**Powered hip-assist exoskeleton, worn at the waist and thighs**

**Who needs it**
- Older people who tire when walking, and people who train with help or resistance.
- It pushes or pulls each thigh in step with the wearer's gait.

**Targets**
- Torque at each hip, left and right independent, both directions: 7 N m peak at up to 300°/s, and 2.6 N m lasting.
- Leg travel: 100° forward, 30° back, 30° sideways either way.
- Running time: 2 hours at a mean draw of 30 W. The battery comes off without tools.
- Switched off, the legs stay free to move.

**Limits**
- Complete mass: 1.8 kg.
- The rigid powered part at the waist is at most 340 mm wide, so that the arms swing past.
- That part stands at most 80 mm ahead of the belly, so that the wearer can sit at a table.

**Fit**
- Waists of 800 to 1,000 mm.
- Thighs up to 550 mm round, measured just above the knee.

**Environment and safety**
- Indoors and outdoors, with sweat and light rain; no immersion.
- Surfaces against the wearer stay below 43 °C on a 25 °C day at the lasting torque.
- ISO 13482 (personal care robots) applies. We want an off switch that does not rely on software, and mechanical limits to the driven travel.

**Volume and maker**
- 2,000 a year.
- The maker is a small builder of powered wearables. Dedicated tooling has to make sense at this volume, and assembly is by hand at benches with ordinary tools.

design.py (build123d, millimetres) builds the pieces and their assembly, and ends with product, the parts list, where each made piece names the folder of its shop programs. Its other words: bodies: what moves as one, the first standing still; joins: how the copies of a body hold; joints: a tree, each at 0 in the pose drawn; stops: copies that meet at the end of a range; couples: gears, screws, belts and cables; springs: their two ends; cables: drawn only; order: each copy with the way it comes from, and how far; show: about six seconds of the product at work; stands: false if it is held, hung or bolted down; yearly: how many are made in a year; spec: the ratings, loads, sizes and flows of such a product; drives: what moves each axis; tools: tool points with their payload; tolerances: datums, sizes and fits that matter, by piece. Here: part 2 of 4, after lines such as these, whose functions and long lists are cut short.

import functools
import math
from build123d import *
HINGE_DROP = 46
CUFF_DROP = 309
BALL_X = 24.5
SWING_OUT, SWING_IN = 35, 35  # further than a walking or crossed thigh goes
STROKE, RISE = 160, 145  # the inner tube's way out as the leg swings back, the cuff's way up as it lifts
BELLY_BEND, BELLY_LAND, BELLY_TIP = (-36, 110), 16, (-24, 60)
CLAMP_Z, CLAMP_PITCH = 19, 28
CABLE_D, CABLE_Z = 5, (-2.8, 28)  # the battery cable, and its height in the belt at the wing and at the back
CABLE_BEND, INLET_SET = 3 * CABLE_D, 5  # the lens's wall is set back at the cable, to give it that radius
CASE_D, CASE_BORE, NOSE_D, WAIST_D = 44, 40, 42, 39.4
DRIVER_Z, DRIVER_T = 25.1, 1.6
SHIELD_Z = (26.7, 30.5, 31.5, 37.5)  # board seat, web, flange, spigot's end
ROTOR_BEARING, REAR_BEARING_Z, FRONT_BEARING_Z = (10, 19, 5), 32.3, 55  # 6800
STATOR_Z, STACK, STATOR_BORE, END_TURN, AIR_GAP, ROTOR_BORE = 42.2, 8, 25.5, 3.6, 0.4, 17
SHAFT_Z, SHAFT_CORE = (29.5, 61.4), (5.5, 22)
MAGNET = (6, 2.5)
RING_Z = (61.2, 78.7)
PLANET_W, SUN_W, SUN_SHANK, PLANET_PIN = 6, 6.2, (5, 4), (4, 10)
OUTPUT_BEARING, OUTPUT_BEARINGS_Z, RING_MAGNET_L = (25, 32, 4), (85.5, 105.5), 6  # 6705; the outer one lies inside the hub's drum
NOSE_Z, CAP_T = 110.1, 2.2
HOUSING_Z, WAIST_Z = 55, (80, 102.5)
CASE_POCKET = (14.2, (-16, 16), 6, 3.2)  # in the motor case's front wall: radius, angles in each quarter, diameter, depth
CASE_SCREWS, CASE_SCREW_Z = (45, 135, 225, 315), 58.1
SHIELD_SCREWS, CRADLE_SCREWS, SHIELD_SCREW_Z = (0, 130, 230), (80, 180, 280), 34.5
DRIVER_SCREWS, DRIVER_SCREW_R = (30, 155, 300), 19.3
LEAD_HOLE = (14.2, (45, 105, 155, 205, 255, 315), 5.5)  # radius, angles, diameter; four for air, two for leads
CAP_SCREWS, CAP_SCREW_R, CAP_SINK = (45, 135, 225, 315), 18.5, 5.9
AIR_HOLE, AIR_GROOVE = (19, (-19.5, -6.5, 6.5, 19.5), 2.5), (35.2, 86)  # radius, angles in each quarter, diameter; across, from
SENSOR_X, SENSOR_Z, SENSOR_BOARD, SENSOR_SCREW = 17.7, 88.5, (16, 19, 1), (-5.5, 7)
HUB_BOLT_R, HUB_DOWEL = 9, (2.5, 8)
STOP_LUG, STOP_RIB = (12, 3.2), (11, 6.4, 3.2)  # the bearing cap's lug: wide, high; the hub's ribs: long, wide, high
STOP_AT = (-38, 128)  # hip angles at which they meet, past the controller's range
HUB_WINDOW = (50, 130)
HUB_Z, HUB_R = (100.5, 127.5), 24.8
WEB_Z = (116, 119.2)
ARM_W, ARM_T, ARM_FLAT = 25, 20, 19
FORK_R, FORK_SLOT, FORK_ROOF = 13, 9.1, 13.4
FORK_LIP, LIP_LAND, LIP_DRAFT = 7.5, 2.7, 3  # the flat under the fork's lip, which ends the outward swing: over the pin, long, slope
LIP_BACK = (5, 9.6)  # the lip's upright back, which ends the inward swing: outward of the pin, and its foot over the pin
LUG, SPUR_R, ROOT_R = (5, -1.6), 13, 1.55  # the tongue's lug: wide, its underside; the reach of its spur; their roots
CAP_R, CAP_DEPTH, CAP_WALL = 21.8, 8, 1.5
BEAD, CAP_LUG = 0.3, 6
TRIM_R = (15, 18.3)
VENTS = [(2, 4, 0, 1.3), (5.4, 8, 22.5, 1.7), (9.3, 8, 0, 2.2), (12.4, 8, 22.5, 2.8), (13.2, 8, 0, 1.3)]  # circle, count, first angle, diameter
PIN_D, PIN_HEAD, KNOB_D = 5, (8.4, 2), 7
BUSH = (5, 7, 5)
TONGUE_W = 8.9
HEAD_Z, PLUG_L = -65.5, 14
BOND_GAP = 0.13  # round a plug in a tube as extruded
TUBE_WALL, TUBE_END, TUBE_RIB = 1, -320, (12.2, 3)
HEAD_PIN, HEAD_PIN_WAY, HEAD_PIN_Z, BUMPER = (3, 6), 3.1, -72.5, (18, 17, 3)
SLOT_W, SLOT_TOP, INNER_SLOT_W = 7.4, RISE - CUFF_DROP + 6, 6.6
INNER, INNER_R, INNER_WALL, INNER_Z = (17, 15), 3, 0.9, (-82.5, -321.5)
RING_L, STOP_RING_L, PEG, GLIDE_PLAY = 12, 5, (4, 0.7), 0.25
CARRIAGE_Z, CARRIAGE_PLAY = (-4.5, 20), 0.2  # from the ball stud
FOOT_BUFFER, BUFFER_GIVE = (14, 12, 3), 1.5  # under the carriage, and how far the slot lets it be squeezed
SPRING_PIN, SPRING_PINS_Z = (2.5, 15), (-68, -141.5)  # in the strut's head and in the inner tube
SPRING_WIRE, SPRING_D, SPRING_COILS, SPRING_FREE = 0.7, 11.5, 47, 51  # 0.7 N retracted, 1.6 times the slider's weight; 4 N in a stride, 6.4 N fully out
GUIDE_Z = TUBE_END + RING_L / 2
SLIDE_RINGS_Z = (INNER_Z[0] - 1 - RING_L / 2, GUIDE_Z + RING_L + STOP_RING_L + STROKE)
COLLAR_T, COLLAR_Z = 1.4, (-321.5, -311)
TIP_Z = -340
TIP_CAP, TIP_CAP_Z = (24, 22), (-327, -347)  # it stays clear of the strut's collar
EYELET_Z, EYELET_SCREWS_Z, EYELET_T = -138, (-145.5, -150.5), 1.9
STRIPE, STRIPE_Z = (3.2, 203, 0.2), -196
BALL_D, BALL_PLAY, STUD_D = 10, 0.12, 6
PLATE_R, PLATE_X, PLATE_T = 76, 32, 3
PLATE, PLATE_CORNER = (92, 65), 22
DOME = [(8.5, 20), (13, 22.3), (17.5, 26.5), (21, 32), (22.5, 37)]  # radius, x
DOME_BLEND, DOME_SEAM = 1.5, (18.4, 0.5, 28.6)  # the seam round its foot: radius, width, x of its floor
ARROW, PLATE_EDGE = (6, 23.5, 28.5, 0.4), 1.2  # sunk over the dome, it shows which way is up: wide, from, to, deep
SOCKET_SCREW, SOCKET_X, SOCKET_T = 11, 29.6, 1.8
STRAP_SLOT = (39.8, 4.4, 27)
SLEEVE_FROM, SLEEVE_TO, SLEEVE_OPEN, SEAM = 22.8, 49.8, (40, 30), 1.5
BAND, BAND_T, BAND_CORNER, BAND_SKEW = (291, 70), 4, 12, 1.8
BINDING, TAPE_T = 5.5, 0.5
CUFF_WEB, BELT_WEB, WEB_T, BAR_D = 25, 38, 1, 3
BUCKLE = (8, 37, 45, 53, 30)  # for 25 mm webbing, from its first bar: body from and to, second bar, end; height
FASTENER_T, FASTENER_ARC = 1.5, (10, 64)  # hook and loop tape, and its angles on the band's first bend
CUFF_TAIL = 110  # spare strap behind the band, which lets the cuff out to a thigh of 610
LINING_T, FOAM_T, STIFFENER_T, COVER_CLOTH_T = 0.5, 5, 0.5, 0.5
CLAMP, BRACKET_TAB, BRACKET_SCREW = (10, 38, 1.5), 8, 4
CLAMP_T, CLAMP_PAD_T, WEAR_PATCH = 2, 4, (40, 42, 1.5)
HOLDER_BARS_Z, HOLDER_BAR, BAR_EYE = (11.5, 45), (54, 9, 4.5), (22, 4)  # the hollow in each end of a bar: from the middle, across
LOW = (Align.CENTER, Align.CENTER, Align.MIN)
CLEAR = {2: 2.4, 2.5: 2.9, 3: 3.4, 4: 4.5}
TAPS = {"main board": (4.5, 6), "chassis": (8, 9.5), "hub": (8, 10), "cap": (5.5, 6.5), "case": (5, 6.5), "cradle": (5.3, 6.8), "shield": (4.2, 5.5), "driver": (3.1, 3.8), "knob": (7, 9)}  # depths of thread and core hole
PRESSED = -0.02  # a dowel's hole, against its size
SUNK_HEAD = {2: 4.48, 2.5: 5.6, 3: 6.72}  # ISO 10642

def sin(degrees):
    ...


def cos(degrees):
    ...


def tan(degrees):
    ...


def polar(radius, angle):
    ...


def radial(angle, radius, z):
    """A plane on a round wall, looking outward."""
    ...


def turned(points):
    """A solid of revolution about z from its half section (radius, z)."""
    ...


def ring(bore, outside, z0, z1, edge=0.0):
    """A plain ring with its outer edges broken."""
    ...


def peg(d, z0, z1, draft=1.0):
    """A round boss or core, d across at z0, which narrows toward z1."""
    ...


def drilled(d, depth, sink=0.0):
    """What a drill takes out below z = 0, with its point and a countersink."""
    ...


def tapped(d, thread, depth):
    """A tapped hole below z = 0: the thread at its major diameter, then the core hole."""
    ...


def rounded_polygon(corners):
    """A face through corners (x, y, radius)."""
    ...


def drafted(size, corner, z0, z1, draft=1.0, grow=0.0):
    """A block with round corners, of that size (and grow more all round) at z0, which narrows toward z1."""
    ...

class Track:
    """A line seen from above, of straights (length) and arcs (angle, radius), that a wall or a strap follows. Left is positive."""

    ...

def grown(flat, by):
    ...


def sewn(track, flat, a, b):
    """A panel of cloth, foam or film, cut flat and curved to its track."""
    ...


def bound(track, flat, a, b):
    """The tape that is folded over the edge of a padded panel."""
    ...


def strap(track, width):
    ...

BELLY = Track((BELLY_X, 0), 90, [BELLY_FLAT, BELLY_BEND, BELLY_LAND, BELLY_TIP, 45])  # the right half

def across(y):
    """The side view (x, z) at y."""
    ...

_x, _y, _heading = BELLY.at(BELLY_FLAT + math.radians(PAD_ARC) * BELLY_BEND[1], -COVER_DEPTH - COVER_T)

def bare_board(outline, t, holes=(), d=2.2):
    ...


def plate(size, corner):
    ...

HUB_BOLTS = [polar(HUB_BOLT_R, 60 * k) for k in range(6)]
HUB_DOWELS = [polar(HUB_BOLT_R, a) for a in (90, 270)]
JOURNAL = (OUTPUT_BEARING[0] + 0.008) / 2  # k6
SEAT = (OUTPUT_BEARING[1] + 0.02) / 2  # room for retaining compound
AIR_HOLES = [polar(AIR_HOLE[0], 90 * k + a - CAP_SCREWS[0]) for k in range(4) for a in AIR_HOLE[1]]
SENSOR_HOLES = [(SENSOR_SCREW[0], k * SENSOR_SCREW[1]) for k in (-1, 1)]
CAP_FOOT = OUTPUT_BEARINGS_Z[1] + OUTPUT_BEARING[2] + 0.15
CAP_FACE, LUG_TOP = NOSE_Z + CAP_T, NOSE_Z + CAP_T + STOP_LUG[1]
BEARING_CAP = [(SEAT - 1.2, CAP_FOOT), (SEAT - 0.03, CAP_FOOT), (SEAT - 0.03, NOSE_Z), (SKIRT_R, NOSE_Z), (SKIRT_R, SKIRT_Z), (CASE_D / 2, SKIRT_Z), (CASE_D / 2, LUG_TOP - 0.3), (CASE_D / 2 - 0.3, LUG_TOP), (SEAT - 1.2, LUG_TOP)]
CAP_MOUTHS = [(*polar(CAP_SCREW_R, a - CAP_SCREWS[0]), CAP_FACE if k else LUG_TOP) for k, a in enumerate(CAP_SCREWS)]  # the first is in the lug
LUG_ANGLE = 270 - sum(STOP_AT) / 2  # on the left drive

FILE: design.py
def make_bearing_cap():
    """Retains the output bearings and, by its skirt, the wing panel; its lug on +x is the hip's stop."""
    with BuildPart() as cap:
        add(turned(BEARING_CAP))
        with BuildSketch(Plane.XY.offset(CAP_FACE)):
            Circle(CASE_D)
            Rectangle(CASE_D, STOP_LUG[0], align=(Align.MIN, Align.CENTER), mode=Mode.SUBTRACT)
        extrude(amount=STOP_LUG[1], mode=Mode.SUBTRACT)
        with Locations(CAP_MOUTHS):
            add(drilled(CLEAR[2.5], 7, CAP_SINK), mode=Mode.SUBTRACT)
        with Locations((0, 0, CAP_FACE)), Locations(AIR_HOLES):
            add(drilled(AIR_HOLE[2], CAP_T + 0.3), mode=Mode.SUBTRACT)
    return cap.part


SPACER_L = OUTPUT_BEARINGS_Z[1] - OUTPUT_BEARINGS_Z[0] - OUTPUT_BEARING[2]
SPACER = (2 * SEAT - 2.2, 2 * SEAT - 0.06)
SLEEVE, SLEEVE_L = (2 * JOURNAL + 0.06, 2 * JOURNAL + 2.2), WEB_Z[0] - 1 - CAP_FOOT


def make_bearing_spacer():
    with BuildPart() as spacer:
        add(ring(*SPACER, 0, SPACER_L, 0.3))
    return spacer.part


def make_hub_sleeve():
    with BuildPart() as sleeve:
        add(ring(*SLEEVE, 0, SLEEVE_L, 0.3))
    return sleeve.part


POCKET, LIP = ROTOR_BEARING[1] / 2, 7.6
SHIELD_HOLES = [radial(a, CASE_D / 2, SHIELD_SCREW_Z) for a in SHIELD_SCREWS]
THROUGH_HOLES = [radial(a, CASE_D / 2, SHIELD_SCREW_Z) for a in CRADLE_SCREWS]
SPIGOT = CASE_BORE / 2 - 0.015
CASE_POCKETS = [Plane((*polar(CASE_POCKET[0], 90 * k + a), FRONT_BEARING_Z), z_dir=(0, 0, -1)) for k in range(4) for a in CASE_POCKET[1]]
MOTOR_CASE_OUTSIDE = [(CASE_D / 2 - 0.3, SHIELD_Z[2]), (CASE_D / 2, SHIELD_Z[2] + 0.3), (CASE_D / 2, HOUSING_Z), (SPIGOT, HOUSING_Z), (SPIGOT, RING_Z[0] - 0.4), (SPIGOT - 0.4, RING_Z[0])]
MOTOR_CASE_INSIDE = [(CASE_BORE / 2 + 0.4, SHIELD_Z[2]), (CASE_BORE / 2 + 0.01, SHIELD_Z[2] + 0.4), (CASE_BORE / 2 + 0.01, STATOR_Z + STACK), (CASE_BORE / 2 - 1, STATOR_Z + STACK),
                     (CASE_BORE / 2 - 1, FRONT_BEARING_Z - 1.6), (CASE_BORE / 2 - 2.6, FRONT_BEARING_Z), (POCKET + 0.3, FRONT_BEARING_Z), (POCKET + 0.01, FRONT_BEARING_Z + 0.3),
                     (POCKET + 0.01, FRONT_BEARING_Z + ROTOR_BEARING[2]), (LIP, FRONT_BEARING_Z + ROTOR_BEARING[2]), (LIP, RING_Z[0])]


def make_motor_case():
    with BuildPart() as case:
        add(turned(MOTOR_CASE_OUTSIDE + MOTOR_CASE_INSIDE[::-1]))
        with Locations([radial(a, SPIGOT, CASE_SCREW_Z) for a in CASE_SCREWS]):
            add(tapped(2.5, *TAPS["case"]), mode=Mode.SUBTRACT)
        with Locations(CASE_POCKETS):
            add(drilled(*CASE_POCKET[2:]), mode=Mode.SUBTRACT)
        with Locations(THROUGH_HOLES):
            Cylinder(CLEAR[2.5] / 2, 6, mode=Mode.SUBTRACT)
        with Locations(SHIELD_HOLES):
            add(drilled(CLEAR[2], 3, SUNK_HEAD[2] + 0.3), mode=Mode.SUBTRACT)
    return case.part


WAVE_H = 1  # the wave washer's room
SHIELD_OUTSIDE = [(CASE_D / 2 - 0.4, SHIELD_Z[0]), (CASE_D / 2, SHIELD_Z[0] + 0.4), (CASE_D / 2, SHIELD_Z[2]), (SPIGOT, SHIELD_Z[2]), (SPIGOT, SHIELD_Z[3] - 0.4), (SPIGOT - 0.4, SHIELD_Z[3])]
SHIELD_POCKET = [(POCKET + 0.3, SHIELD_Z[3]), (POCKET + 0.01, SHIELD_Z[3] - 0.3), (POCKET + 0.01, REAR_BEARING_Z - WAVE_H), (LIP, REAR_BEARING_Z - WAVE_H)]
SHIELD_RECESS = [(LIP, SHIELD_Z[1]), (17.4, SHIELD_Z[1]), (17.4, SHIELD_Z[0])]
DRIVER_HOLES = [polar(DRIVER_SCREW_R, a) for a in DRIVER_SCREWS]
SHIELD_VENTS = [polar(LEAD_HOLE[0], a) for a in LEAD_HOLE[1]]


def make_end_shield():
    with BuildPart() as shield:
        add(turned(SHIELD_OUTSIDE + SHIELD_POCKET + SHIELD_RECESS))
        with Locations([radial(a, SPIGOT, SHIELD_SCREW_Z) for a in CRADLE_SCREWS]):
            add(tapped(2.5, *TAPS["cradle"]), mode=Mode.SUBTRACT)
        with Locations([radial(a, SPIGOT, SHIELD_SCREW_Z) for a in SHIELD_SCREWS]):
            add(tapped(2, *TAPS["shield"]), mode=Mode.SUBTRACT)
        with Locations(Plane.XY.offset(SHIELD_Z[0]).reverse()), Locations([(x, -y) for x, y in DRIVER_HOLES]):
            add(tapped(2, *TAPS["driver"]), mode=Mode.SUBTRACT)
        with Locations(SHIELD_VENTS):
            Cylinder(LEAD_HOLE[2] / 2, 100, mode=Mode.SUBTRACT)
    return shield.part


ROTOR_Z = (STATOR_Z - 2, STATOR_Z + STACK + 2)
SHAFT_R, REAR_SHOULDER = (ROTOR_BEARING[0] + 0.006) / 2, REAR_BEARING_Z + ROTOR_BEARING[2]  # k6
SHAFT_REAR = [(SHAFT_R - 0.3, SHAFT_Z[0]), (SHAFT_R, SHAFT_Z[0] + 0.3), (SHAFT_R, REAR_SHOULDER), (6.2, REAR_SHOULDER), (6.2, ROTOR_Z[0]), (ROTOR_BORE / 2 - 0.4, ROTOR_Z[0]),
              (ROTOR_BORE / 2 - 0.02, ROTOR_Z[0] + 0.4), (ROTOR_BORE / 2 - 0.02, ROTOR_Z[1]), (9.5, ROTOR_Z[1])]
FRONT_R = (ROTOR_BEARING[0] - 0.026) / 2  # still a slip fit when the sun's shank has swollen it by 0.015
SHAFT_FRONT = [(9.5, ROTOR_Z[1] + 1), (6.2, ROTOR_Z[1] + 1), (6.2, FRONT_BEARING_Z), (FRONT_R, FRONT_BEARING_Z), (FRONT_R, SHAFT_Z[1] - 0.5), (FRONT_R - 0.5, SHAFT_Z[1])]


def make_rotor_shaft():
    with BuildPart() as shaft:
        add(turned([(0, SHAFT_Z[0]), *SHAFT_REAR, *SHAFT_FRONT, (0, SHAFT_Z[1])]))
        with Locations((0, 0, SHAFT_Z[1])):
            add(drilled(SUN_SHANK[0], SUN_SHANK[1] + 1.5), mode=Mode.SUBTRACT)
        with Locations((0, 0, SHAFT_Z[0])):
            Cylinder(MAGNET[0] / 2 + 0.025, MAGNET[1], align=LOW, mode=Mode.SUBTRACT)
        with Locations(Plane.XY.offset(SHAFT_Z[0]).reverse()):
            add(drilled(*SHAFT_CORE), mode=Mode.SUBTRACT)
    return shaft.part


def make_driver_board():
    with BuildSketch() as outline:
        Circle(CASE_D / 2 - 0.2)
    return bare_board(outline.sketch.face(), DRIVER_T, [(x, -y) for x, y in DRIVER_HOLES])


def make_sensor_board():
    return bare_board(plate(SENSOR_BOARD, 1.5), SENSOR_BOARD[2], SENSOR_HOLES)


def make_stator():
    with BuildPart() as stack:
        add(ring(STATOR_BORE, CASE_BORE, 0, STACK))
        with PolarLocations(STATOR_BORE / 2, 12):
            Box(2.4, 1.2, STACK, align=LOW, mode=Mode.SUBTRACT)
    return stack.part


def make_windings():
    with BuildPart() as windings:
        for z0, z1 in ((0, -END_TURN), (STACK, STACK + END_TURN)):
            inner, outer, way = STATOR_BORE / 2 + 1.3, CASE_BORE / 2 - 1.5, math.copysign(1.1, z1 - z0)
            add(turned([(inner, z0), (outer, z0), (outer, z1 - way), (outer - 1.1, z1), (inner + 1.1, z1), (inner, z1 - way)]))
            with Locations((0, 0, z1)), PolarLocations((inner + outer) / 2, 12):
                Box(7, 0.8, 1.5 * END_TURN, mode=Mode.SUBTRACT)
    return windings.part


def make_rotor():
    with BuildPart() as rotor:
        add(ring(ROTOR_BORE, STATOR_BORE - 2 * AIR_GAP, -2, STACK + 2))
        with Locations((0, 0, STACK / 2)), PolarLocations(STATOR_BORE / 2 - AIR_GAP, 14):
            Box(4.2, 0.5, STACK + 4, mode=Mode.SUBTRACT)
    return rotor.part


# Hub

ARM_Z = HUB_Z[1] - ARM_T / 2
FORK = Plane((0, -HINGE_DROP, ARM_Z), x_dir=(0, 1, 0), z_dir=(1, 0, 0))
CAP_SEAT = HUB_Z[1] - CAP_DEPTH
BEAD_H, BEAD_R, PILOT_R, LAND_R = 2, CAP_R + BEAD + 0.45, JOURNAL + 0.02, 14.5


def barrelled(inset=0.0):
    """The section of arm and strut: two flats, and a barrelled front and back."""
    x, y, crown = ARM_FLAT / 2 - 0.55 * inset, ARM_T / 2 - inset, ARM_W / 2 - inset
    with BuildSketch() as section:
        with BuildLine():
            for k in (-1, 1):
                ThreePointArc((k * x, -y), (k * crown, 0), (k * x, y))
                Line((-x, k * y), (x, k * y))
        make_face()
        fillet(section.vertices(), max(2 - inset, 0.6))
    return section.sketch.face()


def arm():
    """The arm, which flares into the drum."""
    sections = []
    for t in (-1, -0.7, -0.35, 0, 0.35, 0.7, 1):
        half = ARM_W / 2 - (ARM_W - ARM_FLAT) / 2 * t * t
        root, foot = polar(HUB_R - 1.2 - 1.4 * max(t, 0) ** 2, -38 - 6 * t * t), -HINGE_DROP - FORK_R - 1
        with BuildSketch(Plane.XY.offset(ARM_Z + t * ARM_T / 2)) as section:
            with BuildLine():
                for k in (-1, 1):
                    Line((k * half, foot), (k * half, -33))
                    TangentArc((k * half, -33), (k * root[0], root[1]), tangent=(0, 1))
                Line((-half, foot), (half, foot))
                Line((-root[0], root[1]), root)
            make_face()
        sections.append(section.sketch.face().outer_wire())
    with BuildPart() as body:
        add(Solid.make_loft(sections))
        with BuildSketch(FORK):
            Circle(FORK_R)
            Rectangle(50, 30, align=(Align.MIN, Align.CENTER))
        extrude(amount=30, both=True, mode=Mode.INTERSECT)
    return body.part


LIP_EDGE, LIP_HEEL = (ARM_T / 2, FORK_LIP), (ARM_T / 2 - LIP_LAND, FORK_LIP + LIP_LAND * tan(LIP_DRAFT))  # outward of the pin, over it


def fork_slot():
    """The slot for the tongue, drawn toward the housing, and the pocket above it. The lip between the cheeks is the hinge's stop both ways."""
    past, foot = ARM_T / 2 + 1, -FORK_R - 5
    roof = [(past, FORK_LIP - tan(LIP_DRAFT), 0), (*LIP_HEEL, 0), (*LIP_BACK, 0), (LIP_BACK[0], FORK_ROOF, 0.8), (-past, FORK_ROOF + (past + LIP_BACK[0]) * tan(1), 0)]
    with BuildPart() as slot:
        for z in (past, -past):
            with BuildSketch(Plane.XY.offset(ARM_Z + z)), Locations((0, -HINGE_DROP)):
                Rectangle(FORK_SLOT + 2 * (ARM_T / 2 - z) * tan(1), 50)
        loft(ruled=True)
        with BuildSketch(FORK):
            add(rounded_polygon([(foot, -past, 0), *[(h, u, r) for u, h, r in roof[::-1]], (foot, past, 0)]))
        extrude(amount=ARM_W, both=True, mode=Mode.INTERSECT)
        with Locations((0, -27.6, 0)):
            add(drafted((12, 4.6), 1.5, ARM_Z - past, HUB_Z[1] - 3, 2))
    return slot.part


def hub_window():
    with BuildPart() as window:
        for z, width in ((WEB_Z[0] - 1, 3.8), (WEB_Z[1] + 1, 4.3)):
            with BuildSketch(Plane.XY.offset(z)):
                SlotArc(Edge.make_circle(CAP_SCREW_R, start_angle=HUB_WINDOW[0], end_angle=HUB_WINDOW[1]), width)
        loft(ruled=True)
    return window.part


def stop_ribs():
    """Under the web, one on each side of the way of the bearing cap's lug."""
    with BuildPart() as ribs:
        for side, hip in zip((-1, 1), STOP_AT):
            with Locations(Rot(0, 0, LUG_ANGLE + hip) * Pos(CAP_SCREW_R + 2, side * (STOP_LUG[0] + STOP_RIB[1]) / 2)):
                add(drafted(STOP_RIB[:2], 1, WEB_Z[0] + 0.5, WEB_Z[0] - STOP_RIB[2], 2))
        Cylinder(HUB_R - 1.4, 300, mode=Mode.INTERSECT)
    return ribs.part


def hub_eye():
    return peg(10.5, WEB_Z[1] + 1, WEB_Z[0] - 2, 4)


@functools.cache
def hub_casting():
    """As it leaves the die, with stock on the seat and in the mouth."""
    with BuildPart() as hub:
        with BuildSketch(Plane.XZ):
            with BuildLine():
                Polyline((HUB_R - 2.2, HUB_Z[1]), (0, HUB_Z[1]), (0, HUB_Z[0]), (HUB_R - 0.4, HUB_Z[0]), (HUB_R, ARM_Z), (HUB_R - 0.7, HUB_Z[1] - 2))
                RadiusArc((HUB_R - 0.7, HUB_Z[1] - 2), (HUB_R - 2.2, HUB_Z[1]), -3)
            make_face()
        revolve(axis=Axis.Z)
        add(arm())
        add(turned([(0, HUB_Z[0] - 1), (22.8, HUB_Z[0] - 1), (22.5, WEB_Z[0] - 0.4), (22.1, WEB_Z[0]), (14.2, WEB_Z[0]), (13.9, WEB_Z[0] - 1.4), (12, WEB_Z[0] - 1.4), (11.8, WEB_Z[0] - 0.4), (0, WEB_Z[0] - 0.4)]), mode=Mode.SUBTRACT)
        add(stop_ribs())
        add(turned([(0, HUB_Z[1] + 1), (CAP_R - 0.25, HUB_Z[1] + 1), (CAP_R - 0.85, WEB_Z[1] + 0.2), (CAP_R - 1.05, WEB_Z[1]), (0, WEB_Z[1])]), mode=Mode.SUBTRACT)
        add([fork_slot(), hub_window(), hub_eye()], mode=Mode.SUBTRACT)
    return hub.part


def make_hub():
    with BuildPart() as hub:
        add(hub_casting())
        add(turned([(0, HUB_Z[0]), (LAND_R, HUB_Z[0]), (LAND_R, WEB_Z[0] - 1), (PILOT_R, WEB_Z[0] - 1), (PILOT_R, WEB_Z[0]), (0, WEB_Z[0])]), mode=Mode.SUBTRACT)
        add(turned([(0, CAP_SEAT), (BEAD_R, CAP_SEAT), (BEAD_R, CAP_SEAT + BEAD_H), (CAP_R, CAP_SEAT + BEAD_H), (CAP_R, HUB_Z[1] + 1), (0, HUB_Z[1] + 1)]), mode=Mode.SUBTRACT)
        with Locations((0, 0, WEB_Z[0])):
            with Locations(HUB_BOLTS):
                Cylinder(CLEAR[3] / 2, 10, mode=Mode.SUBTRACT)
            with Locations(HUB_DOWELS):
                Cylinder(HUB_DOWEL[0] / 2 + 0.025, 10, mode=Mode.SUBTRACT)
        with Locations(FORK):
            Cylinder(BUSH[1] / 2, 40, mode=Mode.SUBTRACT)
            with Locations([(0, 0, k * (ARM_W / 2 - PIN_HEAD[1] + 5)) for k in (-1, 1)]):
                Cylinder(PIN_HEAD[0] / 2 + 0.1, 10, mode=Mode.SUBTRACT)
    return hub.part


TRIM_SUNK, CREST_Z = 0.5, BEAD_H - CAP_DEPTH - BEAD - 0.03


def make_hub_cap():
    """Four lugs on its skirt snap into the hub's groove; their backs slope, so that a hook in a vent draws it off."""
    r, crest = CAP_R - 0.1, CAP_R + BEAD
    with BuildPart() as cap:
        add(turned([(r - 0.5, CREST_Z + crest - r + 0.5), (crest, CREST_Z), (crest - 0.02, CREST_Z - 0.4), (r - 0.3, 0.2 - CAP_DEPTH), (r - 0.5, 0.2 - CAP_DEPTH)]))
        with BuildSketch():
            Rectangle(2 * HUB_R, CAP_LUG)
            Rectangle(CAP_LUG, 2 * HUB_R)
        extrude(amount=-CAP_DEPTH, mode=Mode.INTERSECT)
        add(turned([(0, 0), (TRIM_R[0] - 0.05, 0), (TRIM_R[0] - 0.05, -TRIM_SUNK), (TRIM_R[1] + 0.45, -TRIM_SUNK), (TRIM_R[1] + 0.45, 0), (r - 0.4, 0), (r - 0.1, -0.3), (r, CREST_Z),
                    (r - 0.2, -CAP_DEPTH), (r - 1, -CAP_DEPTH), (r - 1.15, -CAP_WALL - 0.4), (r - 1.55, -CAP_WALL), (0, -CAP_WALL)]))
        for radius, count, first, d in VENTS:
            with PolarLocations(radius, count, first):
                Cylinder(d / 2, 6, mode=Mode.SUBTRACT)
    return cap.part


def make_trim_ring():
    with BuildPart() as trim:
        add(turned([(TRIM_R[0], -TRIM_SUNK), (TRIM_R[1], -TRIM_SUNK), (TRIM_R[1] - 0.05, 0.3), (TRIM_R[1] - 0.5, 0.7), (TRIM_R[0] + 0.5, 0.6), (TRIM_R[0] + 0.05, 0.3)]))
    return trim.part


def make_vent_mesh():
    with BuildPart() as mesh:
        Cylinder(TRIM_R[1], 0.5, align=LOW)
    return mesh.part


# Strut, about its own axis; heights count from the hip axis

PIN_L = ARM_W - 2 * PIN_HEAD[1] + 0.1
HINGE_PIN = [(0, PIN_HEAD[1]), (PIN_HEAD[0] / 2 - 0.4, PIN_HEAD[1]), (PIN_HEAD[0] / 2, PIN_HEAD[1] - 0.4), (PIN_HEAD[0] / 2, 0), (PIN_D / 2 - 0.015, 0), (PIN_D / 2 - 0.015, 0.3 - PIN_L), (PIN_D / 2 - 0.3, -PIN_L), (0, -PIN_L)]
KNOB_H, KERF = 5.4, (1, 1)
HINGE_KNOB = [(0, KNOB_H), (1.8, KNOB_H), (KNOB_D / 2 - 0.6, KNOB_H - 0.5), (KNOB_D / 2, KNOB_H - 1.5), (KNOB_D / 2, PIN_HEAD[1] - 0.4), (PIN_HEAD[0] / 2, PIN_HEAD[1] - 0.4), (PIN_HEAD[0] / 2, 0),
              (1.1, 0), (1.1, -1), (1.5, -1), (1.5, -5.6), (1.1, -6), (0, -6)]


def make_hinge_pin():
    with BuildPart() as pin:
        add(turned(HINGE_PIN))
        with Locations((0, 0, PIN_HEAD[1])):
            Box(20, KERF[0], 2 * KERF[1], mode=Mode.SUBTRACT)
        with Locations(Plane.XY.offset(-PIN_L).reverse()):
            add(tapped(3, *TAPS["knob"]), mode=Mode.SUBTRACT)
    return pin.part


def make_hinge_knob():
    with BuildPart() as knob:
        add(turned(HINGE_KNOB))
        with Locations((0, 0, KNOB_H)):
            Box(20, KERF[0], 2 * KERF[1], mode=Mode.SUBTRACT)
    return knob.part


def tube_bore(play=0.0, ribs=(1,)):
    with BuildSketch() as bore:
        add(barrelled(TUBE_WALL + play))
        if ribs:
            with Locations([(k * TUBE_RIB[0], 0) for k in ribs]):
                Circle(TUBE_RIB[1] + play, mode=Mode.SUBTRACT)
    return bore.sketch.face()


HEAD_FOOT, PLUG_CORE = HEAD_Z + HINGE_DROP, 12


def on_tongue(point, swing):
    """Where a point of the fork (outward of the pin, over it) meets the tongue when the strut has swung out so far."""
    return tuple(Vector(-point[0], point[1]).rotate(Axis.Z, swing))[:2]


LUG_TIP, SPUR_TIP = on_tongue(LIP_EDGE, SWING_OUT), on_tongue((LIP_BACK[0], math.sqrt(SPUR_R**2 - LIP_BACK[0] ** 2)), -SWING_IN)


def shoulder_outline():
    """The head's body seen along the pin, the outer side at -x: it hugs the fork outside, and falls away inside."""
    r, half = FORK_R + 0.3, ARM_T / 2 + 0.5
    with BuildSketch() as outline:
        with BuildLine():
            RadiusArc((-half, -math.sqrt(r * r - half * half)), (0, -r), -r)
            TangentArc((0, -r), (half, HEAD_FOOT + 0.3), tangent=(1, 0))
            Polyline((half, HEAD_FOOT + 0.3), (half, HEAD_FOOT), (-half, HEAD_FOOT), (-half, -math.sqrt(r * r - half * half)))
        make_face()
    return outline.sketch.face()


def tongue_outline(lug=False):
    """Round about the pin. The spur on top and the lug outside each lie flat on the fork's lip at the end of the swing."""
    half = ARM_T / 2
    with BuildSketch() as outline:
        with BuildLine():
            TangentArc((half, 0), SPUR_TIP, tangent=(0, 1))
            Polyline(SPUR_TIP, on_tongue((LIP_BACK[0], 0), -SWING_IN), (-half, 0), (-half, HEAD_FOOT), (half, HEAD_FOOT), (half, 0))
        make_face()
        Circle(half)
        if lug:
            root = on_tongue((0, FORK_LIP + half * tan(LIP_DRAFT)), SWING_OUT)
            Polygon(root, LUG_TIP, (LUG_TIP[0], LUG[1]), (root[0], LUG[1]), align=None)
        fillet(outline.vertices().filter_by(lambda v: math.hypot(v.X, v.Y) < half + 0.5 and abs(v.Y) > 0.5), ROOT_R)
    return outline.sketch.face()


def make_strut_head():
    """About the hinge pin, the outer side at -y."""
    with BuildPart() as head:
        with BuildSketch(Plane.YZ):
            add(shoulder_outline())
        extrude(amount=ARM_W, both=True)
        with BuildSketch(Plane.XY.offset(HEAD_FOOT)):
            add(barrelled())
        extrude(amount=40, mode=Mode.INTERSECT)
        with BuildSketch(Plane.YZ):
            add(tongue_outline())
        extrude(amount=TONGUE_W / 2, both=True)
        with BuildSketch(Plane.YZ):
            add(tongue_outline(lug=True))
        extrude(amount=LUG[0] / 2, both=True)
        with BuildSketch(Plane.XY.offset(HEAD_FOOT)):
            add(tube_bore(BOND_GAP, (-1, 1)))
        extrude(amount=-PLUG_L)
        with Locations(Plane.XY.offset(HEAD_FOOT - PLUG_L).reverse()):
            add(drilled(PLUG_CORE, PLUG_L), mode=Mode.SUBTRACT)
        with Locations(Plane.YZ):
            Cylinder(PIN_D / 2, 30, mode=Mode.SUBTRACT)
            with Locations((0, HEAD_PIN_Z + HINGE_DROP)):
                Cylinder((HEAD_PIN[0] + PRESSED) / 2, 30, mode=Mode.SUBTRACT)
            with Locations((0, SPRING_PINS_Z[0] + HINGE_DROP)):
                Cylinder((SPRING_PIN[0] + PRESSED) / 2, 30, mode=Mode.SUBTRACT)
    return head.part


def back(z, x=ARM_W / 2):
    """A plane on the strut's back, looking to the rear."""
    return Plane((x, 0, z), x_dir=(0, 1, 0), z_dir=(1, 0, 0))

def make_outer_tube():
    with BuildPart() as tube:
        with BuildSketch(Plane.XY.offset(TUBE_END)):
            add(barrelled())
            add(tube_bore(), mode=Mode.SUBTRACT)
        extrude(amount=HEAD_Z - TUBE_END)
        with BuildSketch(back(TUBE_END)):
            SlotOverall(2 * (SLOT_TOP - TUBE_END), SLOT_W, rotation=90)
        extrude(amount=-6, mode=Mode.SUBTRACT)
        with Locations(back(HEAD_PIN_Z)):
            Cylinder(HEAD_PIN_WAY / 2, 10, mode=Mode.SUBTRACT)
        with Locations([back(z) for z in EYELET_SCREWS_Z]):
            Cylinder(1, 10, mode=Mode.SUBTRACT)
        with Locations(Plane.XZ.shift_origin((0, 0, GUIDE_Z))):
            Cylinder(PEG[0] / 2, 30, mode=Mode.SUBTRACT)
    return tube.part


INNER_SLOT_L, INNER_SLOT_Z = RISE + BUFFER_GIVE + STUD_D + 0.04, (RISE - BUFFER_GIVE) / 2 - CUFF_DROP
SPRING_PIN_WAY = SPRING_PIN[0] + 0.1
SPRING_Z, SPRING_L = SPRING_PINS_Z[1] + SPRING_PIN[0] / 2, SPRING_PINS_Z[0] - SPRING_PINS_Z[1] - SPRING_PIN[0]


def make_inner_tube():
    with BuildPart() as tube:
        with BuildSketch(Plane.XY.offset(INNER_Z[1])):
            RectangleRounded(*INNER, INNER_R)
            RectangleRounded(INNER[0] - 2 * INNER_WALL, INNER[1] - 2 * INNER_WALL, INNER_R - INNER_WALL, mode=Mode.SUBTRACT)
        extrude(amount=INNER_Z[0] - INNER_Z[1])
        with Locations([Plane.XZ.shift_origin((0, 0, z)) for z in SLIDE_RINGS_Z]):
            Cylinder(PEG[0] / 2, 30, mode=Mode.SUBTRACT)
        with Locations(Plane.XZ.shift_origin((0, 0, SPRING_PINS_Z[1]))):  # the lower slide ring covers these holes
            Cylinder(SPRING_PIN_WAY / 2, 30, mode=Mode.SUBTRACT)
        with BuildSketch(back(INNER_SLOT_Z, INNER[0] / 2)):
            SlotOverall(INNER_SLOT_L, INNER_SLOT_W, rotation=90)
        extrude(amount=-2 * INNER_WALL, mode=Mode.SUBTRACT)
    return tube.part


def make_return_spring():
    """Draws the inner tube in, so that it comes out only when the carriage has reached its foot."""
    with BuildPart() as spring:
        add(ring(SPRING_D - 2 * SPRING_WIRE, SPRING_D, 0, SPRING_L))
    return spring.part


def glide_ring(way):
    """An open acetal ring between the tubes, with two pegs that snap outward (1) or inward (-1)."""
    half, lean = RING_L / 2, RING_L / 2 * tan(0.55)
    outside, inside = (0.02, GLIDE_PLAY) if way > 0 else (GLIDE_PLAY, 0.02)
    with BuildPart() as glide:
        for mode, section in ((Mode.ADD, lambda more: tube_bore(outside + more, ())), (Mode.SUBTRACT, lambda more: grown(plate(INNER, INNER_R), inside + more)),
                              (Mode.SUBTRACT, lambda more: Pos(12, 0) * plate((14, SLOT_W + 2 * more), 1))):
            loft([Pos(0, 0, z) * section(more) for z, more in ((-half, lean), (0, 0), (half, lean))], ruled=True, mode=mode)
        face = ARM_T / 2 - TUBE_WALL if way > 0 else INNER[1] / 2
        with Locations([Plane((0, k * face, 0), z_dir=(0, k * way, 0)) for k in (-1, 1)]):
            add(turned([(0, -0.5), (PEG[0] / 2 - 0.05, -0.5), (PEG[0] / 2 - 0.05, PEG[1] - 0.25), (PEG[0] / 2 - 0.5, PEG[1]), (0, PEG[1] + 0.03)]))
    return glide.part


def make_slide_ring():
    return glide_ring(-1)


def make_guide_ring():
    return glide_ring(1)


def make_stop_ring():
    """Rubber under the lower slide ring, which ends the outward stroke."""
    with BuildPart() as stop:
        with BuildSketch():
            add(tube_bore(0.4, ()))
            add(grown(plate(INNER, INNER_R), 0.02), mode=Mode.SUBTRACT)
            with Locations((12, 0)):
                Rectangle(14, SLOT_W, mode=Mode.SUBTRACT)
        extrude(amount=STOP_RING_L)
    return stop.part


def make_bumper():
    with BuildPart() as bumper:
        extrude(plate(BUMPER, 3), amount=BUMPER[2])
        Hole(PLUG_CORE / 2)
    return bumper.part


def make_foot_buffer():
    """Microcellular foam on the end piece, on which the carriage lands in every stride."""
    with BuildPart() as buffer:
        extrude(plate(FOOT_BUFFER, 2), amount=FOOT_BUFFER[2])
    return buffer.part


def make_strut_collar():
    low, high, peak = *COLLAR_Z, 4
    lean = lambda z: abs(z - TUBE_END) * tan(0.6)
    with BuildPart() as collar:
        loft([Pos(0, 0, z) * barrelled(lean(z) - COLLAR_T - 0.15) for z in (low - peak, TUBE_END, high + peak)], ruled=True)
        loft([Pos(0, 0, z) * barrelled(-0.04 - lean(z)) for z in (TUBE_END, high + peak + 1)], ruled=True, mode=Mode.SUBTRACT)
        loft([Pos(0, 0, z) * barrelled(-lean(z)) for z in (low - peak - 1, low)], ruled=True, mode=Mode.SUBTRACT)
        with BuildPart(mode=Mode.INTERSECT):
            with Locations((0, 0, low)):
                Box(40, 40, high - low, align=LOW)
            with BuildSketch(Plane.YZ.offset(-ARM_FLAT / 2 - 0.6)):
                with BuildLine():
                    Spline((-9.5, high - 0.1), (-5, high + 0.6 * peak), (0, high + peak - 0.2), (5, high + 0.6 * peak), (9.5, high - 0.1))
                    Spline((-8, low + 0.1), (-4, low - 0.6 * peak), (0, low - peak + 0.2), (4, low - 0.6 * peak), (8, low + 0.1))
                    Line((-9.5, high - 0.1), (-8, low + 0.1))
                    Line((9.5, high - 0.1), (8, low + 0.1))
                make_face()
            extrude(amount=-10)
        add(drafted(INNER, INNER_R, low - 0.5, TUBE_END + 0.5, 1, 0.35), mode=Mode.SUBTRACT)
        loft([Pos(12, 0, z) * plate((14, SLOT_W + 2 * lean(z)), 1) for z in (low - 1, TUBE_END, high + 1)], ruled=True, mode=Mode.SUBTRACT)
    return collar.part


STUD_INSERT = (5, 8)
CARRIAGE = [size / 2 - INNER_WALL - CARRIAGE_PLAY for size in INNER]  # half its depth and width
END_TOP = CARRIAGE_Z[0] - CUFF_DROP - FOOT_BUFFER[2]


def two_way(outline, half, edge):
    """An outline in y and z, drawn both ways along x from the parting, with rounded edges."""
    with BuildPart() as block:
        loft([Plane.YZ.offset(x) * grown(outline, -abs(x) * tan(0.6) - 0.001) for x in (-half, 0, half)], ruled=True)
        fillet(block.edges().group_by(Axis.X)[0] + block.edges().group_by(Axis.X)[-1], edge)
    return block.part


def carriage_pockets():
    """The coring above the boss, from the front and from the back."""
    with BuildPart() as pockets:
        with Locations([Plane((0, 0, CARRIAGE_Z[1] / 2 + 1.2), x_dir=(0, 1, 0), z_dir=(k, 0, 0)) for k in (-1, 1)]):
            add(drafted((2 * CARRIAGE[1] - 4.8, CARRIAGE_Z[1] - 6.8), 2, CARRIAGE[0] + 1, 1, 0.7))
    return pockets.part


def make_carriage():
    """Carries the ball stud up and down inside the inner tube; about the stud."""
    (deep, half), (foot, top) = CARRIAGE, CARRIAGE_Z
    with BuildPart() as carriage:
        add(two_way(rounded_polygon([(-half, foot, 2.5), (half, foot, 2.5), (half, top, 2.5), (-half, top, 2.5)]), deep, 1.9))
        add(carriage_pockets(), mode=Mode.SUBTRACT)
        with Locations(back(0, 0)):
            add(peg(STUD_INSERT[0] + 0.06, deep + 1, deep - STUD_INSERT[1] - 0.5, 0.55), mode=Mode.SUBTRACT)
            add(peg(STUD_INSERT[0] - 0.6, 0, 2 - deep, 1), mode=Mode.SUBTRACT)
    return carriage.part


def end_piece_room(grow=0.0):
    """The coring from the back."""
    half = INNER[1] / 2 - INNER_WALL
    with BuildPart() as core:
        with Locations(back((TIP_Z + END_TOP) / 2 + 0.2, 0)):
            add(drafted((2 * half - 3.2, END_TOP - TIP_Z - 4), half - 2.6, INNER[0] / 2 + 1, 2.5 - grow - INNER[0] / 2, 0.7, grow))
    return core.part


def make_end_piece():
    deep, half = (size / 2 - INNER_WALL - BOND_GAP for size in INNER)
    foot = INNER_Z[1] - 4
    with BuildPart() as end:
        add(end_tip())
        add(two_way(rounded_polygon([(-half, foot, 2.5), (half, foot, 2.5), (half, END_TOP, 2.5), (-half, END_TOP, 2.5)]), deep, 2))
        add(end_piece_room(), mode=Mode.SUBTRACT)
    return end.part


def end_tip(grow=0.0):
    half, foot = INNER[1] / 2 + grow, TIP_Z - grow
    with BuildPart() as tip:
        add(two_way(rounded_polygon([(-half, foot, half - 0.5), (half, foot, half - 0.5), (half, INNER_Z[1] + 10, 4), (-half, INNER_Z[1] + 10, 4)]), INNER[0] / 2 + grow, INNER_R - 0.2))
        split(bisect_by=Plane.XY.offset(INNER_Z[1]), keep=Keep.BOTTOM)
    return tip.part


def make_tip_cap():
    """Soft rubber over the strut's tip, which runs on past a raised knee."""
    with BuildPart() as cap:
        add(drafted(TIP_CAP, 8, *TIP_CAP_Z))
        fillet(cap.edges().group_by(Axis.Z)[0], 3)
        add(end_tip(0.02), mode=Mode.SUBTRACT)
    return cap.part


def eyelet_holes():
    with BuildPart() as holes:
        with Locations([back(z, EYELET_T) for z in EYELET_SCREWS_Z]):
            add(turned([(0, 30), (SUNK_HEAD[2] / 2, 30), (SUNK_HEAD[2] / 2, 0), (CLEAR[2] / 2, (CLEAR[2] - SUNK_HEAD[2]) / 2), (CLEAR[2] / 2, -3), (0, -3)]))
    return holes.part


def make_eyelet():
    """On the strut's back, x from its crown."""
    foot = EYELET_SCREWS_Z[1] - 3.5
    loop = rounded_polygon([(0.5, EYELET_Z + 5.5, 0), (0.5, EYELET_Z - 4.5, 0), (10.5, EYELET_Z - 4.5, 3.8), (10.5, EYELET_Z + 3, 4)])
    eye = rounded_polygon([(1.8, EYELET_Z + 3.2, 0.8), (1.8, EYELET_Z - 2.6, 0.8), (8.4, EYELET_Z - 2.6, 2), (8.4, EYELET_Z + 1.6, 2)])
    base = rounded_polygon([(0, foot, 0.3), (EYELET_T, foot, 1), (EYELET_T, EYELET_Z + 6, 1), (0, EYELET_Z + 6, 0.3)])
    with BuildPart() as eyelet:
        for outline, half, lean, mode in ((loop, 1.6, -8, Mode.ADD), (base, 3.3, -1, Mode.ADD), (eye, 4, 1, Mode.SUBTRACT)):
            loft([across(y) * (grown(outline, abs(y) * tan(lean) - 0.001)) for y in (-half, 0, half)], ruled=True, mode=mode)
        add(eyelet_holes(), mode=Mode.SUBTRACT)
    return eyelet.part


def make_reflective_stripe():
    with BuildPart() as stripe:
        Box(*STRIPE, align=LOW)
    return stripe.part


STUD_L, NECK_D, BALL_FLAT = 8.5, 4.6, 4.3
STUD_SEAT = CARRIAGE[0] - BALL_X
NECK_Z = -math.sqrt(BALL_D**2 - NECK_D**2) / 2
STUD_SHANK = [(NECK_D / 2, NECK_Z), (NECK_D / 2, -6), (STUD_D / 2, -6.7), (STUD_D / 2, STUD_SEAT), (1.5, STUD_SEAT), (1.5, STUD_SEAT - 1.2), (2, STUD_SEAT - 1.2), (2, STUD_SEAT - STUD_L + 0.5), (1.5, STUD_SEAT - STUD_L), (0, STUD_SEAT - STUD_L)]


def make_ball_stud():
    """About the ball's centre."""
    with BuildPart() as stud:
        Sphere(BALL_D / 2)
        split(bisect_by=Plane.XY.offset(BALL_FLAT), keep=Keep.BOTTOM)
        add(turned([(0, 0), (NECK_D / 2, 0), *STUD_SHANK[1:]]))
        with Locations((0, 0, BALL_FLAT)):
            Box(20, KERF[0], 2 * KERF[1], mode=Mode.SUBTRACT)
    return stud.part


BUFFER, BUFFER_X = (STUD_D, 15, 3), 14.2


def make_swivel_buffer():
    with BuildPart() as buffer:
        add(ring(*BUFFER[:2], 0, BUFFER[2]))
    return buffer.part


# Cuff, about the strut's axis at the height of the ball

PLATE_ARC = 35
PLATE_HALF = math.radians(PLATE_ARC) * PLATE_R + 12
PLATE_LINE = Track((PLATE_X + PLATE_R * (1 - cos(PLATE_ARC)) + 12 * sin(PLATE_ARC), PLATE_R * sin(PLATE_ARC) + 12 * cos(PLATE_ARC)), 270 - PLATE_ARC, [12, (2 * PLATE_ARC, PLATE_R), 12])
LOOP_R = BAR_D / 2 + WEB_T / 2 + 0.05
PLATE_BAR = 43.6  # along the plate, to the axis that the webbing turns about
BUCKLE_S = PLATE_HALF + 57
BUCKLE_AT, BUCKLE_TURN = PLATE_LINE.point(BUCKLE_S)[:2], -26
BAND_LINE = Track((60, 56.5), 47, [12, (-94, 51), 10, (-84, 80), 6, (-75, 46), 11])


def dome(inset):
    with BuildPart() as body:
        with BuildSketch():
            with BuildLine():
                points = [(x + inset * cos(20 + 13 * k), r - inset * sin(20 + 13 * k)) for k, (r, x) in enumerate(DOME)]
                Spline(points)
                Polyline(points[-1], (points[-1][0], 0), (points[0][0], 0), points[0])
            make_face()
        revolve(axis=Axis.X)
    return body.part


def behind_plate(left):
    """All that lies on the thigh's side of the plate's middle face, at an offset."""
    edges = PLATE_LINE.edges(left)
    a, b = edges[0] @ 0, edges[-1] @ 1
    rim = Wire([*edges, *Wire.make_polygon([b, (b.X, -90), (120, -90), (120, 90), (a.X, 90), a], close=False).edges()])
    return Solid.extrude(Pos(0, 0, -70) * Face(rim), (0, 0, 140))


SOCKET_HOLES = [(k * SOCKET_SCREW, 0) for k in (-1, 1)]
MOUTH = 3.8


def make_thigh_plate():
    with BuildPart() as thigh:
        add(PLATE_LINE.wall(-PLATE_T / 2, PLATE_T / 2, -50, 50))
        with Locations(Plane.YZ):
            add(drafted(PLATE, PLATE_CORNER, 55, 25, 1), mode=Mode.INTERSECT)
        fillet([e for e in thigh.edges() if behind_plate(PLATE_T / 2).distance_to(e @ 0.5) > PLATE_T - 0.01 and not (e.geom_type == GeomType.LINE and abs((e @ 0.5).Y) < PLATE[0] / 2 - 1)], PLATE_EDGE)
        add(dome(0).cut(behind_plate(0)))
        fillet(thigh.faces().filter_by(GeomType.REVOLUTION)[0].edges().sort_by(SortBy.LENGTH)[-1], DOME_BLEND)
        add(dome(2), mode=Mode.SUBTRACT)
        with Locations(Plane.YZ):
            add(ring(2 * DOME_SEAM[0], 2 * (DOME_SEAM[0] + DOME_SEAM[1]), DOME[0][1], DOME_SEAM[2]), mode=Mode.SUBTRACT)
            add(peg(BALL_D + 4, DOME[0][1] + 1, BALL_X))
            add([(Pos(hole) * peg(5, DOME[0][1] + 1, SOCKET_X)) & (Rot(0, -90, 0) * dome(1)) for hole in SOCKET_HOLES])
            with Locations(SOCKET_HOLES):
                add(peg(1.75, SOCKET_X, SOCKET_X - 5.5, 0.5), mode=Mode.SUBTRACT)
            add(turned([(0, DOME[0][1] - 1), (MOUTH + 3, DOME[0][1] - 1), (MOUTH, DOME[0][1] + 1.1), (MOUTH, BALL_X), (0, BALL_X)]), mode=Mode.SUBTRACT)
            with Locations([(k * STRAP_SLOT[0], 0) for k in (-1, 1)]):
                add(drafted(STRAP_SLOT[1:], 1.2, 35, 50, 1, 0.15), mode=Mode.SUBTRACT)
        with BuildSketch(Plane.YZ):
            Polygon((-ARROW[0] / 2, ARROW[1]), (ARROW[0] / 2, ARROW[1]), (0, ARROW[2]), align=None)
        extrude(amount=PLATE_X - PLATE_T / 2 + ARROW[3], mode=Mode.SUBTRACT)
        with Locations((BALL_X, 0, 0)):
            Sphere(BALL_D / 2 + BALL_PLAY, rotation=(0, 90, 0), mode=Mode.SUBTRACT)
    return thigh.part


def make_ball_socket():
    """The rear half of the ball's seat, about the ball's centre."""
    seat = SOCKET_X - BALL_X
    with BuildPart() as socket:
        add(drafted((2 * SOCKET_SCREW + 6, 13), 5, seat, seat + SOCKET_T, 2))
        add(peg(BALL_D + 2.9, seat + 0.1, 0.1, 2))
        Sphere(BALL_D / 2 + BALL_PLAY, mode=Mode.SUBTRACT)
        with Locations(SOCKET_HOLES):
            Cylinder(1.25, 20, mode=Mode.SUBTRACT)
    return socket.part


CLOTH_T, PAD_T = 1, 3


def sleeve_flat():
    """Front and back of the pocket over the plate's end, open for the strap."""
    a, b, h = PLATE_HALF + SLEEVE_FROM, PLATE_HALF + SLEEVE_TO + SEAM, PLATE[1] / 2 + SEAM
    inner, half = PLATE_HALF + SLEEVE_OPEN[0], SLEEVE_OPEN[1] / 2
    with BuildSketch() as flat:
        add(rounded_polygon([(a, -h, 1), (b, -h, PLATE_CORNER), (b, h, PLATE_CORNER), (a, h, 1)]))
        add(rounded_polygon([(inner, -half, 2), (b + 5, -half - 5, 0), (b + 5, half + 5, 0), (inner, half, 2)]), mode=Mode.SUBTRACT)
    return flat.sketch.face()


def make_plate_sleeve():
    return sewn(PLATE_LINE, sleeve_flat(), -PLATE_T / 2 - CLOTH_T, -PLATE_T / 2)


def make_thigh_pad():
    return sewn(PLATE_LINE, sleeve_flat(), PLATE_T / 2, PLATE_T / 2 + PAD_T)


def make_sleeve_binding():
    """The tape that closes the pocket above and below."""
    b, h = PLATE_HALF + SLEEVE_TO, PLATE[1] / 2 + 0.1
    with BuildSketch() as flat:
        add(sleeve_flat())
        add(rounded_polygon([(0, -h, 0), (b, -h, PLATE_CORNER - 1.2), (b, h, PLATE_CORNER - 1.2), (0, h, 0)]), mode=Mode.SUBTRACT)
    with BuildPart() as tape:
        add([PLATE_LINE.wrap(face, -PLATE_T / 2, PLATE_T / 2) for face in flat.faces()])
    return tape.part


BAND_FROM, BAND_Z = 4, 0


def band_flat():
    return Pos(BAND_FROM + BAND[0] / 2, BAND_Z) * Rot(0, 0, -BAND_SKEW) * plate(BAND, BAND_CORNER)


def make_cuff_band():
    return sewn(BAND_LINE, band_flat(), -BAND_T / 2, BAND_T / 2)


def make_cuff_binding():
    return bound(BAND_LINE, band_flat(), -BAND_T / 2, BAND_T / 2)


def cuff_patch_flat():
    with BuildSketch() as flat:
        add(grown(band_flat(), -BINDING - 0.05))
        with Locations((BAND_FROM + BAND[0], 0)):
            Rectangle(80, 100, mode=Mode.INTERSECT)
    return flat.sketch.face()


def make_cuff_reflector():
    return sewn(BAND_LINE, cuff_patch_flat(), BAND_T / 2, BAND_T / 2 + TAPE_T)


def buckle_bar(start, turn, scale=1.0):
    return Vector(*start) + Vector(cos(turn), sin(turn)) * BUCKLE[2] * scale


def buckle_loop_line():
    """Twice through the plate's slot, so that the ends lap by more than the webbing's width; a bar tack goes through all four plies."""
    bar, ply = PLATE_HALF + PLATE_BAR, WEB_T + 0.1
    axis = PLATE_LINE.point(bar)[:2]
    return Track.round([PLATE_LINE.point(bar + 11.5, LOOP_R), (*axis, LOOP_R), PLATE_LINE.point(BUCKLE_S - ply / 2, ply / 2, LOOP_R + ply / 2), (*axis, LOOP_R + ply), PLATE_LINE.point(bar + 12, -LOOP_R - ply)])


def make_buckle_loop():
    return strap(buckle_loop_line(), CUFF_WEB)


STRAP_ON = BAND_T / 2 + TAPE_T + WEB_T / 2


def first_bend(angle):
    """How far along the band that angle of its first bend lies."""
    begin, length, *_, turn = BAND_LINE.legs[1]
    return begin + length * angle / abs(turn)


def cuff_strap_line():
    """From its hook-and-loop tab through the plate's far slot, round the band, through the adjuster, and back as a loose tail."""
    on, over, bar = STRAP_ON, STRAP_ON + WEB_T + FASTENER_T, buckle_bar(BUCKLE_AT, BUCKLE_TURN)
    return Track.round([BAND_LINE.point(first_bend(FASTENER_ARC[1] + 5), over + 0.1), BAND_LINE.circle(1, over, -1), (*PLATE_LINE.point(PLATE_HALF - PLATE_BAR)[:2], LOOP_R),
                        BAND_LINE.point(BAND_FROM + 1, on - 20, -20), *(BAND_LINE.circle(k, on) for k in (1, 3, 5)), (bar.X, bar.Y, LOOP_R),
                        *(BAND_LINE.circle(k, on + 2.5, -1) for k in (5, 3)), BAND_LINE.point(BAND_LINE.legs[4][0] - CUFF_TAIL, on + 3)])


def make_strap_fastener():
    with BuildPart() as tape:
        add(BAND_LINE.stretch(*map(first_bend, FASTENER_ARC)).wall(STRAP_ON + WEB_T / 2, STRAP_ON + WEB_T / 2 + FASTENER_T, -CUFF_WEB / 2, CUFF_WEB / 2))
    return tape.part


def make_cuff_strap():
    return strap(cuff_strap_line(), CUFF_WEB)


def buckle_frame(x0, x1, slot, width, t=3.6):
    """A strap frame in x and z with its slot (from, to)."""
    with BuildPart() as frame:
        with BuildSketch(Plane.XZ):
            with Locations(((x0 + x1) / 2, 0)):
                RectangleRounded(x1 - x0, 1.26 * width, width / 6)
            with Locations((sum(slot) / 2, 0)):
                RectangleRounded(slot[1] - slot[0], width + 1, 1.2, mode=Mode.SUBTRACT)
        extrude(amount=t / 2, both=True)
        fillet(frame.edges().group_by(Axis.Y)[0] + frame.edges().group_by(Axis.Y)[-1], 0.7)
    return frame.part


def buckle_tongue(width, play=0.0):
    a, b, _, _, h = (v * width / CUFF_WEB for v in BUCKLE)
    with BuildPart() as tongue:
        with BuildSketch(Plane.XZ):
            with Locations((b - (b - a) / 3, 0)):
                Rectangle((b - a) * 0.8 + 2 * play, h * 0.5 + 2 * play)
            with Locations(((a + b) / 2, 0)):
                RectangleRounded((b - a) * 0.45 + 2 * play, h + 0.6 + 2 * play, 2)
        extrude(amount=1.6 + play, both=True)
    return tongue.part


def buckle_socket(width):
    """The buckle's body with its strap loop; x runs along the strap from the loop's bar, -y faces out."""
    a, b, _, _, h = (v * width / CUFF_WEB for v in BUCKLE)
    with BuildPart() as socket:
        with BuildSketch(Plane.XZ), Locations(((a + b) / 2, 0)):
            RectangleRounded(b - a, h, h / 3)
        extrude(amount=3.4, both=True)
        fillet(socket.edges().group_by(Axis.Y)[0] + socket.edges().group_by(Axis.Y)[-1], 1.5)
        with BuildSketch(Plane.XZ), Locations([((a + b) / 2, k * (h - h / 11)) for k in (-1, 1)]):  # scallops at the two release buttons
            Circle(h / 2)
        extrude(amount=4, both=True, mode=Mode.SUBTRACT)
        add(buckle_frame(-BAR_D / 2, a + 1, (-4, 5.2), width))
        Cylinder(BAR_D / 2, width + 2)
        add(buckle_tongue(width, 0.1), mode=Mode.SUBTRACT)
    return socket.part


def buckle_plug(width):
    _, b, bar, end, _ = (v * width / CUFF_WEB for v in BUCKLE)
    with BuildPart() as plug:
        add(buckle_frame(b + 0.2, end, (bar - 4.5, end + 3), width))
        add(buckle_tongue(width))
        with Locations((bar, 0, 0)):
            Cylinder(BAR_D / 2, width + 2)
        with Locations((end - 2.6, -4.2, 0)):
            Cylinder(1.3, width + 4)
            with Locations([(0, 1.6, k * (width / 2 + 1.4)) for k in (-1, 1)]):
                Box(2.6, 3.2, 1.6)
    return plug.part


def make_cuff_buckle_socket():
    return buckle_socket(CUFF_WEB)


def make_cuff_buckle_plug():
    return buckle_plug(CUFF_WEB)


# Belt. Its line is the middle of the foam, from the left wing round the back; the wearer is on its left.

STIFFENER_AT = -FOAM_T / 2 - STIFFENER_T
CLOTH_AT = STIFFENER_AT - COVER_CLOTH_T
LINING_AT = FOAM_T / 2 + LINING_T
STAND_OFF = WEAR_PATCH[2] - CLOTH_AT
LEAD_IN = 16  # degrees of the belly's bend that the belt covers
_x, _y, _heading = BELLY.at(BELLY.legs[2][0] - math.radians(LEAD_IN) * BELLY_BEND[1], -STAND_OFF)
BELT_LINE = Track((_x, -_y), -_heading, [(LEAD_IN, BELLY_BEND[1] - STAND_OFF), BELLY_LAND, (-BELLY_TIP[0], BELLY_TIP[1] - STAND_OFF), 8, (34, 84.5), 8, (60, 149.5), 58, (60, 112.5), 6, (62, 97.5)])
BELT_CLAMP_S = BELT_LINE.legs[1][0] + BELLY_LAND / 2
HOLDER_S = BELT_LINE.legs[7][0] + BELT_LINE.legs[7][1] / 2 - 3
BELT_END = 570
BELT_OUTLINE = [(4, -21, 14), (52, -11, 0), (92, 4, 90), (250, -2, 900), (BELT_END, 2, 26), (BELT_END, 62.5, 28), (330, 56.5, 2500), (82, 62.5, 90), (4, 44, 14)]
BELT_PATCH = [(156, -5), (247, -5), (247, 70), (146, 70)]
STRAP_FROM, TAIL_TO, KEEPER_S = 365, 380, (425, 440)  # the strap is box-stitched over its first 45; waists of 710 to 1130
CABLE_EXIT, CHANNEL = 27, CABLE_D + 0.5  # from the holder's middle
CABLE_WAY = Track.round([(0, CABLE_Z[0], 0), (BELT_CLAMP_S + 4, CABLE_Z[0] + 30, 30), (125, CABLE_Z[1] - 60, -60), (HOLDER_S + CABLE_EXIT - CABLE_BEND, CABLE_Z[1] - CABLE_BEND, -CABLE_BEND), (HOLDER_S + CABLE_EXIT, -6, 0)])  # on the flat
CLAMP_HOLES = [(BELT_CLAMP_S, CLAMP_Z + k * CLAMP_PITCH / 2) for k in (-1, 1)] + [(HOLDER_S + k * CLAMP_PITCH / 2, z) for k in (-1, 1) for z in HOLDER_BARS_Z]


@functools.cache
def belt_flat():
    return rounded_polygon(BELT_OUTLINE)


def belt_skin_flat():
    """Cover and stiffener: holes for the screws, and a notch where the cable bends out."""
    with BuildSketch() as flat:
        add(belt_flat())
        with Locations(CLAMP_HOLES):
            Circle(CLEAR[3] / 2, mode=Mode.SUBTRACT)
        with Locations((HOLDER_S + CABLE_EXIT, -2)):
            RectangleRounded(CHANNEL, 10, 2, mode=Mode.SUBTRACT)
    return flat.sketch.face()


def belt_padding_flat():
    """Foam and lining have windows for the clamp plates."""
    with BuildSketch() as flat:
        add(belt_flat())
        with Locations((BELT_CLAMP_S, CLAMP_Z)):
            RectangleRounded(CLAMP[0] + 1, CLAMP[1] + 1, 4, mode=Mode.SUBTRACT)
        with Locations([(HOLDER_S, z) for z in HOLDER_BARS_Z]):
            RectangleRounded(CLAMP[1] + 1, CLAMP[0] + 1, 4, mode=Mode.SUBTRACT)
    return flat.sketch.face()


def belt_foam_flat(side):
    """The piece above (1) or below (-1) the cable's channel."""
    with BuildSketch() as flat:
        add(belt_padding_flat())
        add(CABLE_WAY.wall(-CHANNEL / 2, CHANNEL / 2, -1, 0).faces().sort_by(Axis.Z)[-1], mode=Mode.SUBTRACT)
        with Locations((BELT_CLAMP_S, CABLE_Z[0])):
            Rectangle(CLAMP[0] + 1, 10, align=(Align.CENTER, Align.MIN), mode=Mode.SUBTRACT)
    return flat.sketch.faces().sort_by(SortBy.AREA)[-1 if side > 0 else -2]


def make_belt_cover():
    return sewn(BELT_LINE, belt_skin_flat(), CLOTH_AT, STIFFENER_AT)


def make_belt_stiffener():
    return sewn(BELT_LINE, belt_skin_flat(), STIFFENER_AT, -FOAM_T / 2)


def make_upper_belt_foam():
    return sewn(BELT_LINE, belt_foam_flat(1), -FOAM_T / 2, FOAM_T / 2)


def make_lower_belt_foam():
    return sewn(BELT_LINE, belt_foam_flat(-1), -FOAM_T / 2, FOAM_T / 2)


def make_belt_lining():
    return sewn(BELT_LINE, belt_padding_flat(), FOAM_T / 2, LINING_AT)


def make_belt_binding():
    """Two lengths, which end where the cable leaves the belt."""
    with BuildPart() as tape:
        add(bound(BELT_LINE, belt_flat(), CLOTH_AT, LINING_AT))
        with Locations(BELT_LINE.plane(BELT_OUTLINE[0][0], 0, CABLE_Z[0])):
            Box(CHANNEL, 16, 12, mode=Mode.SUBTRACT)
        with Locations(BELT_LINE.plane(HOLDER_S + CABLE_EXIT, 0, 0)):
            Box(16, CHANNEL, 12, mode=Mode.SUBTRACT)
    return tape.part


def belt_patch_flat():
    with BuildSketch() as flat:
        add(grown(belt_flat(), -BINDING - 0.05))
        Polygon(*BELT_PATCH, align=None, mode=Mode.INTERSECT)
    return flat.sketch.face()


def make_belt_reflector():
    return sewn(BELT_LINE, belt_patch_flat(), CLOTH_AT - TAPE_T, CLOTH_AT)


def clamp_outline(hole=CLEAR[3]):
    with BuildSketch() as outline:
        RectangleRounded(CLAMP[1], CLAMP[0], 3.5)
        with GridLocations(CLAMP_PITCH, 1, 2, 1):
            Circle(hole / 2, mode=Mode.SUBTRACT)
    return outline.sketch.face()


CLAMP_MOUTHS, CLAMP_SINK = [(k * CLAMP_PITCH / 2, 0, CLAMP_T) for k in (-1, 1)], SUNK_HEAD[3] + 0.2


def make_clamp_plate():
    with BuildPart() as clamp:
        extrude(clamp_outline(), amount=CLAMP_T)
        with Locations(CLAMP_MOUTHS):
            add(drilled(CLEAR[3], CLAMP_T + 1, CLAMP_SINK), mode=Mode.SUBTRACT)
    return clamp.part
